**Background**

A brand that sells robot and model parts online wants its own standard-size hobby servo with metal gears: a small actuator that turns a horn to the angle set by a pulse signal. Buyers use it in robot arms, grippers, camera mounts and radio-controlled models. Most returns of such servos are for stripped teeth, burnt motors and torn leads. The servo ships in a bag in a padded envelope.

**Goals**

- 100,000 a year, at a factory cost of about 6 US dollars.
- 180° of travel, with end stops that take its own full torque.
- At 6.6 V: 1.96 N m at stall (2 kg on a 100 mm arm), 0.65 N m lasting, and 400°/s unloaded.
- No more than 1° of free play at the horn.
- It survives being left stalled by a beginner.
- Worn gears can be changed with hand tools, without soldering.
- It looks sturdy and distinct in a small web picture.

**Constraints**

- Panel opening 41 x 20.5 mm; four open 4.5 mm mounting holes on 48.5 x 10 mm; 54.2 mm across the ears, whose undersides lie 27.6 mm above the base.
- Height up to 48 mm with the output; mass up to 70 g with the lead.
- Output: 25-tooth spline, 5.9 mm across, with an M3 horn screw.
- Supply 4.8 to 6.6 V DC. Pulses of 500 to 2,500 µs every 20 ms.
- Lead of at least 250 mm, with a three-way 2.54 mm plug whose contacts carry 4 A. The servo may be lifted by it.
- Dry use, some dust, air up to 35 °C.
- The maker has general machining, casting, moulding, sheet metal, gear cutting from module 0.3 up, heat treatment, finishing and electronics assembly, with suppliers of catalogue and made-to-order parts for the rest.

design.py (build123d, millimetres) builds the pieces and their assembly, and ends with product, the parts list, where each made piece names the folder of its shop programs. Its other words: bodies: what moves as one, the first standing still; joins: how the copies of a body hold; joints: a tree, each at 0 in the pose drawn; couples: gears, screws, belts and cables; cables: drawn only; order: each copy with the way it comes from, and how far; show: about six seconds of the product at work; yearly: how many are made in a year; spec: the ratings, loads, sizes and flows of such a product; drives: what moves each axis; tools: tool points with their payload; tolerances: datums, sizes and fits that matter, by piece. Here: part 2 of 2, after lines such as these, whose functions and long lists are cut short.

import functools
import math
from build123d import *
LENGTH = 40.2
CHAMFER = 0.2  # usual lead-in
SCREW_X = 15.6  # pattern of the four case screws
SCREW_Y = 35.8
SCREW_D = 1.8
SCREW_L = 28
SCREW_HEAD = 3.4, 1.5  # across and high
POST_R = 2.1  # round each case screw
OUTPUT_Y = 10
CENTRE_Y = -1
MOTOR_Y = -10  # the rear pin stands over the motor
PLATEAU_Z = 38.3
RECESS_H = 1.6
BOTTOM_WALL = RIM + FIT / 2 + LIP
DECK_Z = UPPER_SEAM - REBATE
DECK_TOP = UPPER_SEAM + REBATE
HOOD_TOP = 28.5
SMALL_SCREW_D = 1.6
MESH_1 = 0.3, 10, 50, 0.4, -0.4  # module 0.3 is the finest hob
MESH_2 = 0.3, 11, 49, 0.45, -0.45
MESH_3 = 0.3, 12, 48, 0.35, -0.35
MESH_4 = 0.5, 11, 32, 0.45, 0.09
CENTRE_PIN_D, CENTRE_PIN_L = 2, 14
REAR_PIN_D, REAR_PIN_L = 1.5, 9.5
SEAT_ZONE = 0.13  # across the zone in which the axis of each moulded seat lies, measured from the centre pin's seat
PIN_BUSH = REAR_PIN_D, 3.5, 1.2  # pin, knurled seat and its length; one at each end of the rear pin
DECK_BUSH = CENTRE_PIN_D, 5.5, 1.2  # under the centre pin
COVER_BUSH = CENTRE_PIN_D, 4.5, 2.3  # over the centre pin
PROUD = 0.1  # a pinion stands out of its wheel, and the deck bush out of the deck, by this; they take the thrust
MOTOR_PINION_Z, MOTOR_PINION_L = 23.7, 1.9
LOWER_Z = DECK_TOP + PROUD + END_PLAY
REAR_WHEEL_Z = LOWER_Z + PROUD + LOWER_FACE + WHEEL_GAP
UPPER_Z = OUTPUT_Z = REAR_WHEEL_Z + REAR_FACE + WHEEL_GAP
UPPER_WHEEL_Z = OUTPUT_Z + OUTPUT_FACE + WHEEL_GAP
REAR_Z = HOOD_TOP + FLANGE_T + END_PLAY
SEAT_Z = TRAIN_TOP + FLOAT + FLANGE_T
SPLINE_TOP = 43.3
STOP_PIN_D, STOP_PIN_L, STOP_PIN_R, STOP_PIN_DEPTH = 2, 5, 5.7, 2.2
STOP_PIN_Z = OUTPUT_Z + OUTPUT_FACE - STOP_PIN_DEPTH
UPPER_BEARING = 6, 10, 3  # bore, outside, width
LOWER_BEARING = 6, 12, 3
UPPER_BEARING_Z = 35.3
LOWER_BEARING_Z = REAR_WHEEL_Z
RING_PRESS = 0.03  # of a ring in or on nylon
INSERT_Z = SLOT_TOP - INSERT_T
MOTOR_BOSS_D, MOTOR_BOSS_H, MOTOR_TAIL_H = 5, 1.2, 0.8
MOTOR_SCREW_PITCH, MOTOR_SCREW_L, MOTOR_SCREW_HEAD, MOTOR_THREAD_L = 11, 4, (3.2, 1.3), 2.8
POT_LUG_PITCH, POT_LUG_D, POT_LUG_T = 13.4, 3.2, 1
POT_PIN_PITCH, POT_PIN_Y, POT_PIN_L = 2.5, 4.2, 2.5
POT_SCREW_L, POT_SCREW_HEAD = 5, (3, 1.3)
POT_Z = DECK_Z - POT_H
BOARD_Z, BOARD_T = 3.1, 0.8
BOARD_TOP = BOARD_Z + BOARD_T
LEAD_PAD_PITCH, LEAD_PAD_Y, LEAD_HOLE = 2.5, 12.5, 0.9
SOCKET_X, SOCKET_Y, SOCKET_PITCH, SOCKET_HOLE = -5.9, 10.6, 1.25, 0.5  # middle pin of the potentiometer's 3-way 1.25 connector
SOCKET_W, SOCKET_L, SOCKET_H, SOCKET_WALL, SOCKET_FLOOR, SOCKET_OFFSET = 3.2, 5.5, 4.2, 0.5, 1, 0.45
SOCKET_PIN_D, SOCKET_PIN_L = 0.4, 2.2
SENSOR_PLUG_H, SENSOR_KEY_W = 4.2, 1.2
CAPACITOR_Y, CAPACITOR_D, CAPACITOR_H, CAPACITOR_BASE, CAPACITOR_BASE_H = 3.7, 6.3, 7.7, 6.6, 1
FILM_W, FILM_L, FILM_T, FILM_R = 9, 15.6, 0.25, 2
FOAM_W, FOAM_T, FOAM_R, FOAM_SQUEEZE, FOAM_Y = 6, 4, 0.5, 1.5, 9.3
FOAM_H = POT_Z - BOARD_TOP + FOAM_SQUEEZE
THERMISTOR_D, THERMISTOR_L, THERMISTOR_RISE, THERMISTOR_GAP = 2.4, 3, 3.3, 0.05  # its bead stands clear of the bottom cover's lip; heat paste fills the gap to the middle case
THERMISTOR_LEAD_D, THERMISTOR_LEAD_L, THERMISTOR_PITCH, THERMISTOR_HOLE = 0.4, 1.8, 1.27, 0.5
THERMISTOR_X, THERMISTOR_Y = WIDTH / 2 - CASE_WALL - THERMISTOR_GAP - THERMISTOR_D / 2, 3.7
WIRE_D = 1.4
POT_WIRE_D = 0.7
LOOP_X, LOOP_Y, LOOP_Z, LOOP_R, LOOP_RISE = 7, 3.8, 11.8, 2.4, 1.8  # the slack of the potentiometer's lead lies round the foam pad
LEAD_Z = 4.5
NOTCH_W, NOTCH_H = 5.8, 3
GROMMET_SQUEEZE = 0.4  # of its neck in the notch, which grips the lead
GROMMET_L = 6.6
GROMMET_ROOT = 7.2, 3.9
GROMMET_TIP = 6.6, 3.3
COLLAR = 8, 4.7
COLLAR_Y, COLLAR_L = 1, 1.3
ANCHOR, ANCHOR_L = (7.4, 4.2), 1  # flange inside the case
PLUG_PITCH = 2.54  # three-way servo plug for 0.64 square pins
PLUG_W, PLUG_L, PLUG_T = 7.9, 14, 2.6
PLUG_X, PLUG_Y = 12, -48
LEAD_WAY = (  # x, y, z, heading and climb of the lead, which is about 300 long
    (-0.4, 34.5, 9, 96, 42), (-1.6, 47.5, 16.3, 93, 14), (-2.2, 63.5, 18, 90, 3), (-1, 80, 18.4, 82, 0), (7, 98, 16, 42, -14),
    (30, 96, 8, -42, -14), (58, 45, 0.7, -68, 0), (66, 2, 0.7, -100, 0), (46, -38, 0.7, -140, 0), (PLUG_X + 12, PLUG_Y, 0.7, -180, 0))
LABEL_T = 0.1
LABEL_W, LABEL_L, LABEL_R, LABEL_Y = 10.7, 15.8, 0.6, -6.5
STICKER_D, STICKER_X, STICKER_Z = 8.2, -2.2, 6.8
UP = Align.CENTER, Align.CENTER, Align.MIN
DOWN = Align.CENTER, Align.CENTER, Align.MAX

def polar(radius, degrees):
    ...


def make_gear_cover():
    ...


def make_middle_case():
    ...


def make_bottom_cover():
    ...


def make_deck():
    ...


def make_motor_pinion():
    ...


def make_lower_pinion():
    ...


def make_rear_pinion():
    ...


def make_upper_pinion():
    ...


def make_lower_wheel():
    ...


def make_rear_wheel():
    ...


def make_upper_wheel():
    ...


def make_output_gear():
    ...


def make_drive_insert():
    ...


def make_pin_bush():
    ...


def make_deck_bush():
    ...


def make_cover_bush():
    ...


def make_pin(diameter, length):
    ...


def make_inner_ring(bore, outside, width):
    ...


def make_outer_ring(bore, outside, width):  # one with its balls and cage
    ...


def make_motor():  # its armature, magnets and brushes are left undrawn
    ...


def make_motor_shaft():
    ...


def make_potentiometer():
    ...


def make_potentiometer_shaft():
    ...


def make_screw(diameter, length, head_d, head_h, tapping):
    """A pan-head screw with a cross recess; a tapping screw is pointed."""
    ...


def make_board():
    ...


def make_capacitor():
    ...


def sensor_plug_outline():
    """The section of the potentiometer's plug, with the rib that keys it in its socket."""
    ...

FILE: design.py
def make_sensor_socket():  # its origin lies on the board, at its middle pin
    with BuildPart() as socket:
        with Locations((SOCKET_OFFSET, 0)):
            Box(SOCKET_W, SOCKET_L, SOCKET_H, align=UP)
        with BuildSketch(Plane.XY.offset(SOCKET_FLOOR)):
            add(sensor_plug_outline())
        extrude(amount=SOCKET_H, mode=Mode.SUBTRACT)
        with GridLocations(0, SOCKET_PITCH, 1, 3):
            Cylinder(SOCKET_PIN_D / 2, 2 * SOCKET_PIN_L)
            Cylinder(SOCKET_PIN_D / 2, SOCKET_H - 0.6, align=UP)
    return socket.part


def make_sensor_plug():
    with BuildPart() as plug:
        extrude(sensor_plug_outline(), amount=SENSOR_PLUG_H)
        chamfer(plug.edges().group_by(Axis.Z)[0], CHAMFER)
        with GridLocations(0, SOCKET_PITCH, 1, 3):
            Cylinder(SOCKET_PIN_D / 2, SOCKET_H - SOCKET_FLOOR - 0.4, align=UP, mode=Mode.SUBTRACT)
        with Locations((0, 0, SENSOR_PLUG_H)):
            with GridLocations(0, SOCKET_PITCH, 1, 3):
                Cylinder(POT_WIRE_D / 2 + 0.05, 1, align=DOWN, mode=Mode.SUBTRACT)
    return plug.part


def make_thermistor():  # its origin lies on the board, between its leads
    with BuildPart() as thermistor:
        with Locations((0, 0, THERMISTOR_RISE)):
            Cylinder(THERMISTOR_D / 2, THERMISTOR_L, align=UP)
        fillet(thermistor.edges().group_by(Axis.Z)[-1], 0.8)
        with Locations((0, 0, -THERMISTOR_LEAD_L)):
            with GridLocations(0, THERMISTOR_PITCH, 1, 2):
                Cylinder(THERMISTOR_LEAD_D / 2, THERMISTOR_LEAD_L + THERMISTOR_RISE + 1, align=UP)
    return thermistor.part


def make_film():
    with BuildPart() as film:
        with BuildSketch():
            RectangleRounded(FILM_W, FILM_L, FILM_R)
        extrude(amount=FILM_T)
    return film.part


def make_foam_pad():
    with BuildPart() as pad:
        with BuildSketch():
            RectangleRounded(FOAM_W, FOAM_H, FOAM_R)
        extrude(amount=FOAM_T)
    return pad.part


def lead_passage(start, end):
    """The slot for the flat lead, along y."""
    with BuildPart() as passage:
        with BuildSketch(Plane.XZ.offset(-start)):
            SlotOverall(3 * WIRE_D, WIRE_D)
        extrude(amount=start - end)
    return passage.part


def make_grommet():
    """Its origin lies in the end face of the case."""
    with BuildPart() as grommet:
        with BuildSketch(Plane.XZ):
            RectangleRounded(*GROMMET_ROOT, 0.7)
        with BuildSketch(Plane.XZ.offset(-GROMMET_L)):
            RectangleRounded(*GROMMET_TIP, 0.7)
        loft(ruled=True)
        with BuildSketch(Plane.XZ.offset(-COLLAR_Y)):
            RectangleRounded(*COLLAR, 0.9)
        extrude(amount=-COLLAR_L)
        fillet(grommet.edges().filter_by(lambda e: abs(e.center().X) > COLLAR[0] / 2 - 0.3 or abs(e.center().Z) > COLLAR[1] / 2 - 0.3).filter_by(Axis.Y, reverse=True), 0.3)
        # neck in the wall and flange behind it
        with BuildSketch(Plane.XZ):
            RectangleRounded(NOTCH_W + GROMMET_SQUEEZE, NOTCH_H + GROMMET_SQUEEZE, 0.3)
        extrude(amount=BOTTOM_WALL)
        with BuildSketch(Plane.XZ.offset(BOTTOM_WALL)):
            RectangleRounded(*ANCHOR, 0.7)
        extrude(amount=ANCHOR_L)
        add(lead_passage(-BOTTOM_WALL - ANCHOR_L, GROMMET_L), mode=Mode.SUBTRACT)
    return grommet.part


def make_plug():
    """The wires enter at the origin; the sockets open toward -y."""
    with BuildPart() as plug:
        Box(PLUG_W, PLUG_L, PLUG_T, align=(Align.CENTER, Align.MAX, Align.CENTER))
        chamfer(plug.edges().filter_by(Axis.Y).group_by(Axis.Z)[0], 0.6)  # the bevels key it
        with Locations((0, -PLUG_L, 0)):
            with GridLocations(PLUG_PITCH, 0, 3, 1):
                Box(0.9, 12, 0.9, mode=Mode.SUBTRACT)
        with GridLocations(PLUG_PITCH, 0, 3, 1):
            Cylinder(WIRE_D / 2 + 0.1, 6, rotation=(90, 0, 0), mode=Mode.SUBTRACT)
        with Locations((0, -PLUG_L / 2, PLUG_T / 2)):
            with GridLocations(PLUG_PITCH, 0, 3, 1):
                Box(1.6, 1.6, 1, mode=Mode.SUBTRACT)  # latch windows
    return plug.part


def make_label():
    with BuildPart() as label:
        with BuildSketch():
            RectangleRounded(LABEL_W, LABEL_L, LABEL_R)
        extrude(amount=LABEL_T)
    return label.part


def make_sticker():
    with BuildPart() as sticker:
        Cylinder(STICKER_D / 2, LABEL_T, align=UP)
    return sticker.part


def in_mesh(angle, mesh, toward):
    """The angle of a pinion that lies in the direction toward from its wheel, which stands at angle."""
    return toward + 180 + 180 / mesh[1] - (angle - toward) * mesh[2] / mesh[1]


OUTPUT_ANGLE = 90  # neutral: the stop pin points at the lead end
UPPER_ANGLE = in_mesh(OUTPUT_ANGLE, MESH_4, -90)
REAR_ANGLE = in_mesh(UPPER_ANGLE, MESH_3, -90)
LOWER_ANGLE = in_mesh(REAR_ANGLE, MESH_2, 90)
MOTOR_ANGLE = in_mesh(LOWER_ANGLE, MESH_1, -90)


def on_axis(y, z, angle=0):
    return Location((0, y, z), (0, 0, angle))


if __name__ == "__main__":
    pin_bush = make_pin_bush()
    case_screw = make_screw(SCREW_D, SCREW_L, *SCREW_HEAD, tapping=True)
    motor_screw = make_screw(SMALL_SCREW_D, MOTOR_SCREW_L, *MOTOR_SCREW_HEAD, tapping=False)
    pot_screw = make_screw(SMALL_SCREW_D, POT_SCREW_L, *POT_SCREW_HEAD, tapping=True)
    assembly = Compound(children=[
        Location((0, 0, 0)) * make_middle_case(),  # Middle case-1
        Location((0, 0, 0)) * make_gear_cover(),  # Gear cover-1
        Location((0, 0, 0)) * make_bottom_cover(),  # Bottom cover-1
        Location((0, 0, 0)) * make_deck(),  # Deck-1
        *[place * Location((0, 0, RECESS_H), (180, 0, 0)) * case_screw for place in GridLocations(SCREW_X, SCREW_Y, 2, 2)],  # Case screw
        on_axis(MOTOR_Y, DECK_Z) * make_motor(),  # Motor-1
        on_axis(MOTOR_Y, DECK_Z) * make_motor_shaft(),  # Motor shaft-1
        *[Location((side * MOTOR_SCREW_PITCH / 2, MOTOR_Y, DECK_TOP)) * motor_screw for side in (-1, 1)],  # Motor screw
        on_axis(MOTOR_Y, MOTOR_PINION_Z, MOTOR_ANGLE) * make_motor_pinion(),  # Motor pinion-1
        on_axis(CENTRE_Y, LOWER_Z, LOWER_ANGLE) * make_lower_pinion(),  # Lower pinion-1
        on_axis(CENTRE_Y, LOWER_Z + PROUD, LOWER_ANGLE) * make_lower_wheel(),  # Lower wheel-1
        on_axis(MOTOR_Y, REAR_Z, REAR_ANGLE) * make_rear_pinion(),  # Rear pinion-1
        on_axis(MOTOR_Y, REAR_WHEEL_Z, REAR_ANGLE) * make_rear_wheel(),  # Rear wheel-1
        on_axis(CENTRE_Y, UPPER_Z, UPPER_ANGLE) * make_upper_pinion(),  # Upper pinion-1
        on_axis(CENTRE_Y, UPPER_WHEEL_Z, UPPER_ANGLE) * make_upper_wheel(),  # Upper wheel-1
        on_axis(CENTRE_Y, DECK_TOP - DECK_BUSH[2]) * make_pin(CENTRE_PIN_D, CENTRE_PIN_L),  # Centre pin-1
        on_axis(MOTOR_Y, HOOD_TOP - PIN_BUSH[2]) * make_pin(REAR_PIN_D, REAR_PIN_L),  # Rear pin-1
        on_axis(CENTRE_Y, DECK_TOP) * make_deck_bush(),  # Deck bush-1
        Location((0, CENTRE_Y, SEAT_Z), (180, 0, 0)) * make_cover_bush(),  # Cover bush-1
        on_axis(MOTOR_Y, HOOD_TOP) * pin_bush,  # Pin bush-1
        Location((0, MOTOR_Y, SEAT_Z), (180, 0, 0)) * pin_bush,  # Pin bush-2
        on_axis(OUTPUT_Y, OUTPUT_Z, OUTPUT_ANGLE) * make_output_gear(),  # Output gear-1
        on_axis(OUTPUT_Y + STOP_PIN_R, STOP_PIN_Z) * make_pin(STOP_PIN_D, STOP_PIN_L),  # Stop pin-1
        on_axis(OUTPUT_Y, INSERT_Z, OUTPUT_ANGLE) * make_drive_insert(),  # Drive insert-1
        on_axis(OUTPUT_Y, UPPER_BEARING_Z) * make_inner_ring(*UPPER_BEARING),  # Upper bearing inner ring-1
        on_axis(OUTPUT_Y, UPPER_BEARING_Z) * make_outer_ring(*UPPER_BEARING),  # Upper bearing outer ring-1
        on_axis(OUTPUT_Y, LOWER_BEARING_Z) * make_inner_ring(*LOWER_BEARING),  # Lower bearing inner ring-1
        on_axis(OUTPUT_Y, LOWER_BEARING_Z) * make_outer_ring(*LOWER_BEARING),  # Lower bearing outer ring-1
        on_axis(OUTPUT_Y, POT_Z) * make_potentiometer(),  # Potentiometer-1
        on_axis(OUTPUT_Y, POT_Z, OUTPUT_ANGLE) * make_potentiometer_shaft(),  # Potentiometer shaft-1
        *[Location((side * POT_LUG_PITCH / 2, OUTPUT_Y, POT_Z), (180, 0, 0)) * pot_screw for side in (-1, 1)],  # Potentiometer screw
        Location((0, 0, BOARD_Z)) * make_board(),  # Control board-1
        on_axis(CAPACITOR_Y, BOARD_TOP) * make_capacitor(),  # Bulk capacitor-1
        Location((SOCKET_X, SOCKET_Y, BOARD_TOP)) * make_sensor_socket(),  # Sensor socket-1
        Location((SOCKET_X, SOCKET_Y, BOARD_TOP + SOCKET_FLOOR)) * make_sensor_plug(),  # Sensor plug-1
        Location((THERMISTOR_X, THERMISTOR_Y, BOARD_TOP)) * make_thermistor(),  # Thermistor-1
        on_axis(MOTOR_Y, BOARD_TOP) * make_film(),  # Insulating film-1
        Location((0, FOAM_Y + FOAM_T / 2, (POT_Z + BOARD_TOP) / 2), (90, 0, 0)) * make_foam_pad(),  # Foam pad-1
        Location((0, LENGTH / 2, LEAD_Z)) * make_grommet(),  # Grommet-1
        Location((PLUG_X, PLUG_Y, PLUG_T / 2), (0, 0, -90)) * make_plug(),  # Plug-1
        Location((0, LABEL_Y, PLATEAU_Z)) * make_label(),  # Label-1
        Location((STICKER_X, -LENGTH / 2, STICKER_Z), (90, 0, 0)) * make_sticker(),  # Inspection sticker-1
    ])


def lead_wire(k, colour):
    """One wire of the flat lead: from its pad through the grommet, up in an arch and round to the plug. k counts across the lead."""
    way = [([k * LEAD_PAD_PITCH, LEAD_PAD_Y, BOARD_TOP + WIRE_D / 2], [0, 1, 0])]
    way += [([k * WIRE_D, LENGTH / 2 + y, LEAD_Z], [0, 1, 0]) for y in (-BOTTOM_WALL - ANCHOR_L, GROMMET_L)]
    for x, y, z, heading, climb in LEAD_WAY:
        dx, dy = polar(k * WIRE_D, heading - 90)
        level, rise = polar(1, climb)
        way.append(([x + dx, y + dy, z], [*polar(level, heading), rise]))
    way.append(([PLUG_X, PLUG_Y + k * PLUG_PITCH, PLUG_T / 2], [-1, 0, 0]))
    return {"d": WIRE_D, "finish": colour, "through": [["case", point, direction] for point, direction in way]}


def pot_wire(k, colour):
    """From a terminal of the potentiometer once round the foam pad to its plug: about 40 long, so that it reaches the board outside the case."""
    x, y, plug_y = k * POT_PIN_PITCH, OUTPUT_Y + POT_PIN_Y, SOCKET_Y + k * SOCKET_PITCH
    low = LOOP_Z + k * (POT_WIRE_D + 0.1)
    high = low + LOOP_RISE
    way = (([x, y, POT_Z - POT_PIN_L], [0, 0, -1]), ([LOOP_X - LOOP_R + 0.3 * k, y, low], [1, 0, 0]), ([LOOP_X, y - LOOP_R, low], [0, -1, 0]),
           ([LOOP_X, LOOP_Y + LOOP_R, high], [0, -1, 0]), ([LOOP_X - LOOP_R, LOOP_Y, high], [-1, 0, 0]), ([SOCKET_X + LOOP_R, LOOP_Y, high], [-1, 0, 0]),
           ([SOCKET_X, LOOP_Y + LOOP_R, high], [0, 1, 0]), ([SOCKET_X, plug_y, BOARD_TOP + SOCKET_FLOOR + SENSOR_PLUG_H], [0, 0, -1]))
    return {"d": POT_WIRE_D, "finish": colour, "through": [["case", point, direction] for point, direction in way]}


def hinge(name, body, y, **more):
    return {"name": name, "type": "hinge", "on": "case", "moves": body, "at": [0, y, OUTPUT_Z], "axis": [0, 0, 1], **more}


def put(copies, way, travel):
    return {"put": copies, "from": [0, 0, way], "travel": travel}


def gear_seats(centre, bearing, *others):
    """The places of a moulding's seats, which set the gears' centre distances. Its datums: the face between deck and cover, the centre pin's seat and the bearing's."""
    face = [(SCREW_X - POST_R) / 2, (SCREW_Y - POST_R) / 2, DECK_TOP]
    return {"datums": [face, centre, bearing], "features": [{"at": seat, "position": SEAT_ZONE} for seat in (bearing, *others)]}


MOTOR = "brushed DC motor 17 x 17, 6 V (4.8 to 6.6), 15800 rpm, 12.2 mN m and 3.6 A at stall"
POTENTIOMETER = "servo potentiometer 5k linear, 220 degrees, flatted shaft 3"
BEARING_MR106 = "ball bearing MR106ZZ 6 x 10 x 3"
BEARING_MR126 = "ball bearing MR126 6 x 12 x 3, open"
CASE_PLASTIC = {"material": "PA6-GF30", "finish": "#2e2f31 plastic"}
GEAR_STEEL = {"material": "case-hardening steel 16MnCr5", "finish": "steel"}
BRASS = {"material": "brass C360", "finish": "brass"}

product = {
    "name": "Metal-gear digital servo, standard size",
    "yearly": 100000,
    "pieces": {
        "Gear cover": {"folder": "gear_cover", **CASE_PLASTIC},
        "Middle case": {"folder": "middle_case", "material": "aluminium 6063-T6", "finish": "black anodised", "inside": "aluminium"},  # only the grooves, cut after anodising, are bright
        "Bottom cover": {"folder": "bottom_cover", **CASE_PLASTIC},
        "Deck": {"folder": "deck", **CASE_PLASTIC},
        "Motor pinion": {"folder": "motor_pinion", "material": "alloy steel 42CrMo4", "finish": "steel"},  # cut from bar that is sold hardened and tempered: tough enough for its press fit
        "Lower wheel": {"folder": "lower_wheel", **BRASS},
        "Lower pinion": {"folder": "lower_pinion", **GEAR_STEEL},
        "Rear wheel": {"folder": "rear_wheel", **GEAR_STEEL},
        "Rear pinion": {"folder": "rear_pinion", **GEAR_STEEL},
        "Upper wheel": {"folder": "upper_wheel", **GEAR_STEEL},
        "Upper pinion": {"folder": "upper_pinion", **GEAR_STEEL},
        "Output gear": {"folder": "output_gear", "material": "aluminium 7075-T6", "finish": "aluminium"},
        "Drive insert": {"folder": "drive_insert", "material": "acetal (POM)", "finish": "white plastic"},
        "Pin bush": {"folder": "pin_bush", **BRASS},
        "Deck bush": {"folder": "deck_bush", **BRASS},
        "Cover bush": {"folder": "cover_bush", **BRASS},
        "Control board": {"folder": "control_board", "material": "FR4", "finish": "green plastic"},
        "Insulating film": {"folder": "insulating_film", "material": "PET", "finish": "clear"},
        "Foam pad": {"folder": "foam_pad", "material": "foam", "finish": "dark grey foam"},
        "Grommet": {"folder": "grommet", "material": "rubber NBR", "finish": "black rubber"},
        "Label": {"folder": "label", "material": "PET", "finish": "#f1eeb4 plastic"},
        "Inspection sticker": {"folder": "inspection_sticker", "material": "PET", "finish": "white plastic"},
        "Case screw": {"bought": "TAPPING 1.8x28", "finish": "nickel"},
        "Motor screw": {"bought": "ISO7045 M1.6x4"},
        "Potentiometer screw": {"bought": "TAPPING 1.6x5"},
        "Stop pin": {"bought": "hardened dowel pin 2 m6 x 5", "material": "bearing steel", "finish": "ground steel", "grams": 0.12},
        "Centre pin": {"bought": "hardened and ground pin 2 x 14, 60 HRC", "material": "bearing steel", "finish": "ground steel", "grams": 0.34},
        "Rear pin": {"bought": "hardened and ground pin 1.5 x 9.5, 60 HRC", "material": "bearing steel", "finish": "ground steel", "grams": 0.13},
        "Motor": {"bought": MOTOR, "material": "steel", "finish": "zinc steel", "grams": 19,
                  "threads": [{"male": False, "d": SMALL_SCREW_D, "pitch": 0.35, "from": [x, 0, 0], "to": [x, 0, -MOTOR_THREAD_L]} for x in (-MOTOR_SCREW_PITCH / 2, MOTOR_SCREW_PITCH / 2)]},
        "Motor shaft": {"bought": MOTOR, "material": "steel", "finish": "steel", "grams": 0.3},
        "Potentiometer": {"bought": POTENTIOMETER, "material": "plastic", "finish": "black plastic", "grams": 1.2},
        "Potentiometer shaft": {"bought": POTENTIOMETER, "material": "brass", "finish": "brass", "grams": 0.8},
        "Upper bearing inner ring": {"bought": BEARING_MR106, "material": "bearing steel", "finish": "ground steel", "grams": 0.27},
        "Upper bearing outer ring": {"bought": BEARING_MR106, "material": "bearing steel", "finish": "ground steel", "grams": 0.48},
        "Lower bearing inner ring": {"bought": BEARING_MR126, "material": "bearing steel", "finish": "ground steel", "grams": 0.4},
        "Lower bearing outer ring": {"bought": BEARING_MR126, "material": "bearing steel", "finish": "ground steel", "grams": 0.85},
        "Bulk capacitor": {"bought": "aluminium electrolytic capacitor 220 uF 10 V, surface mount 6.3 x 7.7", "material": "aluminium", "finish": "aluminium", "grams": 0.4},
        "Sensor socket": {"bought": "wire-to-board header, 3 pins at 1.25, upright, keyed, 50 V 1 A", "material": "plastic", "finish": "white plastic", "grams": 0.06},
        "Sensor plug": {"bought": "wire-to-board plug, 3 crimped contacts at 1.25, keyed, friction lock, 50 V 1 A", "material": "plastic", "finish": "white plastic", "grams": 0.05},
        "Thermistor": {"bought": "NTC thermistor 10k, epoxy bead 2.4 x 3 on two leads", "material": "plastic", "finish": "black plastic", "grams": 0.05},
        "Plug": {"bought": "servo supply and signal plug, 3 crimped sockets at 2.54, keyed, 12 V DC 4 A", "material": "plastic", "finish": "black plastic", "grams": 0.6},
    },
    "bodies": {  # teeth, pins and bushes are greased
        "case": ["Middle case-1"],
        "output": ["Output gear-1", "Stop pin-1", "Drive insert-1", "Upper bearing inner ring-1", "Lower bearing outer ring-1", "Potentiometer shaft-1"],
        "upper gear": ["Upper pinion-1", "Upper wheel-1"],
        "rear gear": ["Rear pinion-1", "Rear wheel-1"],
        "lower gear": ["Lower pinion-1", "Lower wheel-1"],
        "rotor": ["Motor shaft-1", "Motor pinion-1"],
    },
    "joins": [
        ["Motor pinion-1", "Motor shaft-1", "press"],
        ["Lower pinion-1", "Lower wheel-1", "press"],
        ["Rear pinion-1", "Rear wheel-1", "press"],
        ["Upper pinion-1", "Upper wheel-1", "press"],
        ["Stop pin-1", "Output gear-1", "press"],
        ["Drive insert-1", "Output gear-1", "press"],
        ["Upper bearing outer ring-1", "Gear cover-1", "press"],
        ["Lower bearing inner ring-1", "Deck-1", "press"],
        ["Deck bush-1", "Deck-1", "press"],
        ["Pin bush-1", "Deck-1", "press"],
        ["Cover bush-1", "Gear cover-1", "press"],
        ["Pin bush-2", "Gear cover-1", "press"],
        ["Motor screw-1", "Motor-1", "glue"],  # thread locker
        ["Motor screw-2", "Motor-1", "glue"],
        ["Control board-1", "Motor-1", "solder"],
        ["Bulk capacitor-1", "Control board-1", "solder"],
        ["Sensor socket-1", "Control board-1", "solder"],
        ["Thermistor-1", "Control board-1", "solder"],
        ["Sensor plug-1", "Sensor socket-1", "press"],
        ["Insulating film-1", "Control board-1", "glue"],
        ["Foam pad-1", "Potentiometer-1", "glue"],
        ["Label-1", "Gear cover-1", "glue"],
        ["Inspection sticker-1", "Middle case-1", "glue"],
    ],
    "joints": [
        hinge("output", "output", OUTPUT_Y, range=[-90, 90]),  # the controller's range; the stop pin meets the cover 5 degrees further
        hinge("upper gear", "upper gear", CENTRE_Y),
        hinge("rear gear", "rear gear", MOTOR_Y),
        hinge("lower gear", "lower gear", CENTRE_Y),
        hinge("rotor", "rotor", MOTOR_Y),
    ],
    "couples": [
        {"follows": "upper gear", "drive": "output", "ratio": -MESH_4[2] / MESH_4[1], "between": ["Upper pinion-1", "Output gear-1"]},
        {"follows": "rear gear", "drive": "upper gear", "ratio": -MESH_3[2] / MESH_3[1], "between": ["Rear pinion-1", "Upper wheel-1"]},
        {"follows": "lower gear", "drive": "rear gear", "ratio": -MESH_2[2] / MESH_2[1], "between": ["Lower pinion-1", "Rear wheel-1"]},
        {"follows": "rotor", "drive": "lower gear", "ratio": -MESH_1[2] / MESH_1[1], "between": ["Motor pinion-1", "Lower wheel-1"]},
    ],
    # At 6.6 V, less 5% in lead and bridge: 12.7 mN m x 259.2 x 0.6 for teeth and pins (0.7 in fresh grease) = 1.98 N m at stall; 17380 rpm / 259.2 = 402 degrees a second.
    "drives": [{"joint": "output", "by": ["Motor-1", "Motor shaft-1"], "rated": 0.65, "peak": 1.96, "speed": 400, "brake": False}],
    "tools": [{"on": "Output gear-1", "at": [0, OUTPUT_Y, SPLINE_TOP], "payload_kg": 2}],  # the rating is 2 kg on a 100 arm at stall; no horn is fitted, so it stands on the spline
    # Rails: 4.8 to 6.6 V, 3.8 A at most, from the receiver through the plug's red and brown wires; 4 V, 10 mA, from the board's regulator.
    # Motor: H-bridge Q3 to Q6, through its two tabs, soldered in the board. Command: the yellow wire, to the controller's timer input.
    # Potentiometer: 4 V, wiper and ground on three wires and the sensor plug, to the controller's ADC. There is no brake and no stop button.
    # Thermistor: 4 V through a fixed resistor on the board, to a second input of the controller's ADC.
    # The controller's program cuts the drive to a third once the output has stood stalled for 2 s
    # By the thermistor it eases the drive at any load, the rated one too, to hold the case at 60 degrees
    # Each lead wire's bare end goes down through its hole in the board; it is drawn to the pad
    "cables": [
        lead_wire(-1, "#5a2a22 plastic"), lead_wire(0, "#d8301e plastic"), lead_wire(1, "#f2b01e plastic"),
        pot_wire(-1, "black plastic"), pot_wire(0, "white plastic"), pot_wire(1, "red plastic"),
    ],
    "order": [
        {"put": ["Deck-1"]},
        put(["Deck bush-1", "Pin bush-1"], 1, 15),
        put(["Lower bearing inner ring-1", "Lower bearing outer ring-1"], 1, 10),  # pressed by its inner ring
        put(["Potentiometer-1", "Potentiometer shaft-1"], -1, 20),
        put(["Potentiometer screw-1", "Potentiometer screw-2"], -1, 10),
        {"group": "lower gear", "steps": [{"put": ["Lower wheel-1"]}, put(["Lower pinion-1"], 1, 6)]},
        {"put": ["@lower gear"], "from": [1, 0, 0], "travel": 20},
        put(["Centre pin-1", "Rear pin-1"], 1, 18),
        {"group": "motor", "steps": [{"put": ["Motor-1", "Motor shaft-1"]}, put(["Motor pinion-1"], 1, 6)]},
        put(["@motor"], -1, 15),
        put(["Motor screw-1", "Motor screw-2"], 1, 18),
        {"group": "rear gear", "steps": [{"put": ["Rear wheel-1"]}, put(["Rear pinion-1"], 1, 6)]},
        put(["@rear gear"], 1, 15),
        {"group": "output gear", "steps": [
            {"put": ["Output gear-1"]},
            put(["Stop pin-1"], 1, 18),
            put(["Drive insert-1"], -1, 10)]},
        put(["@output gear"], 1, 15),  # with the potentiometer centred and the stop pin toward the lead
        {"group": "upper gear", "steps": [{"put": ["Upper wheel-1"]}, put(["Upper pinion-1"], -1, 6)]},
        put(["@upper gear"], 1, 20),
        {"group": "gear cover", "steps": [
            {"put": ["Gear cover-1"]},
            put(["Cover bush-1", "Pin bush-2"], -1, 16),
            put(["Upper bearing outer ring-1", "Upper bearing inner ring-1"], -1, 18)]},  # pressed by its outer ring
        put(["@gear cover"], 1, 25),
        put(["Foam pad-1"], -1, 18),
        put(["Middle case-1"], -1, 25),  # over the motor's can, which is spread with heat paste
        {"group": "board", "steps": [
            {"put": ["Control board-1"]},
            put(["Bulk capacitor-1", "Sensor socket-1", "Thermistor-1", "Insulating film-1"], 1, 5),
            put(["Sensor plug-1"], 1, 6)]},  # it comes crimped on the potentiometer's lead, which hangs out of the case
        put(["@board"], -1, 8),  # with heat paste on the thermistor's bead
        put(["Grommet-1"], -1, 8),  # it comes threaded on the lead, which is soldered to the board beforehand
        put(["Bottom cover-1"], -1, 10),
        put([f"Case screw-{k}" for k in (1, 2, 3, 4)], -1, 32),
        put(["Label-1"], 1, 8),
        {"put": ["Inspection sticker-1"], "from": [0, -1, 0], "travel": 10},
        put(["Plug-1"], 1, 5),  # it comes crimped on the lead
    ],
    "show": [
        {"move": {"output": 90}, "seconds": 1.2},
        {"move": {"output": -90}, "seconds": 2},
        {"move": {"output": 45}, "seconds": 1.6},
        {"move": {"output": 0}, "seconds": 1.2},
    ],
    "tolerances": {
        "Deck": gear_seats([0, CENTRE_Y, DECK_TOP - DECK_BUSH[2] / 2], [(LOWER_BEARING[0] + RING_PRESS) / 2, OUTPUT_Y, LOWER_BEARING_Z + LOWER_BEARING[2] / 2],
                           [0, MOTOR_Y, HOOD_TOP - PIN_BUSH[2] / 2], [0, MOTOR_Y, DECK_Z + MOTOR_BOSS_H / 2]),
        "Gear cover": gear_seats([0, CENTRE_Y, SEAT_Z + COVER_BUSH[2] / 2], [0, OUTPUT_Y, UPPER_BEARING_Z + UPPER_BEARING[2] / 2], [0, MOTOR_Y, SEAT_Z + PIN_BUSH[2] / 2]),
    },
    "spec": {"grams": 60, "volts": 6.6, "loads": [{"joint": "output", "newton_metres": 1.96}], "mates": [["Output gear-1", "M3"]]},
}
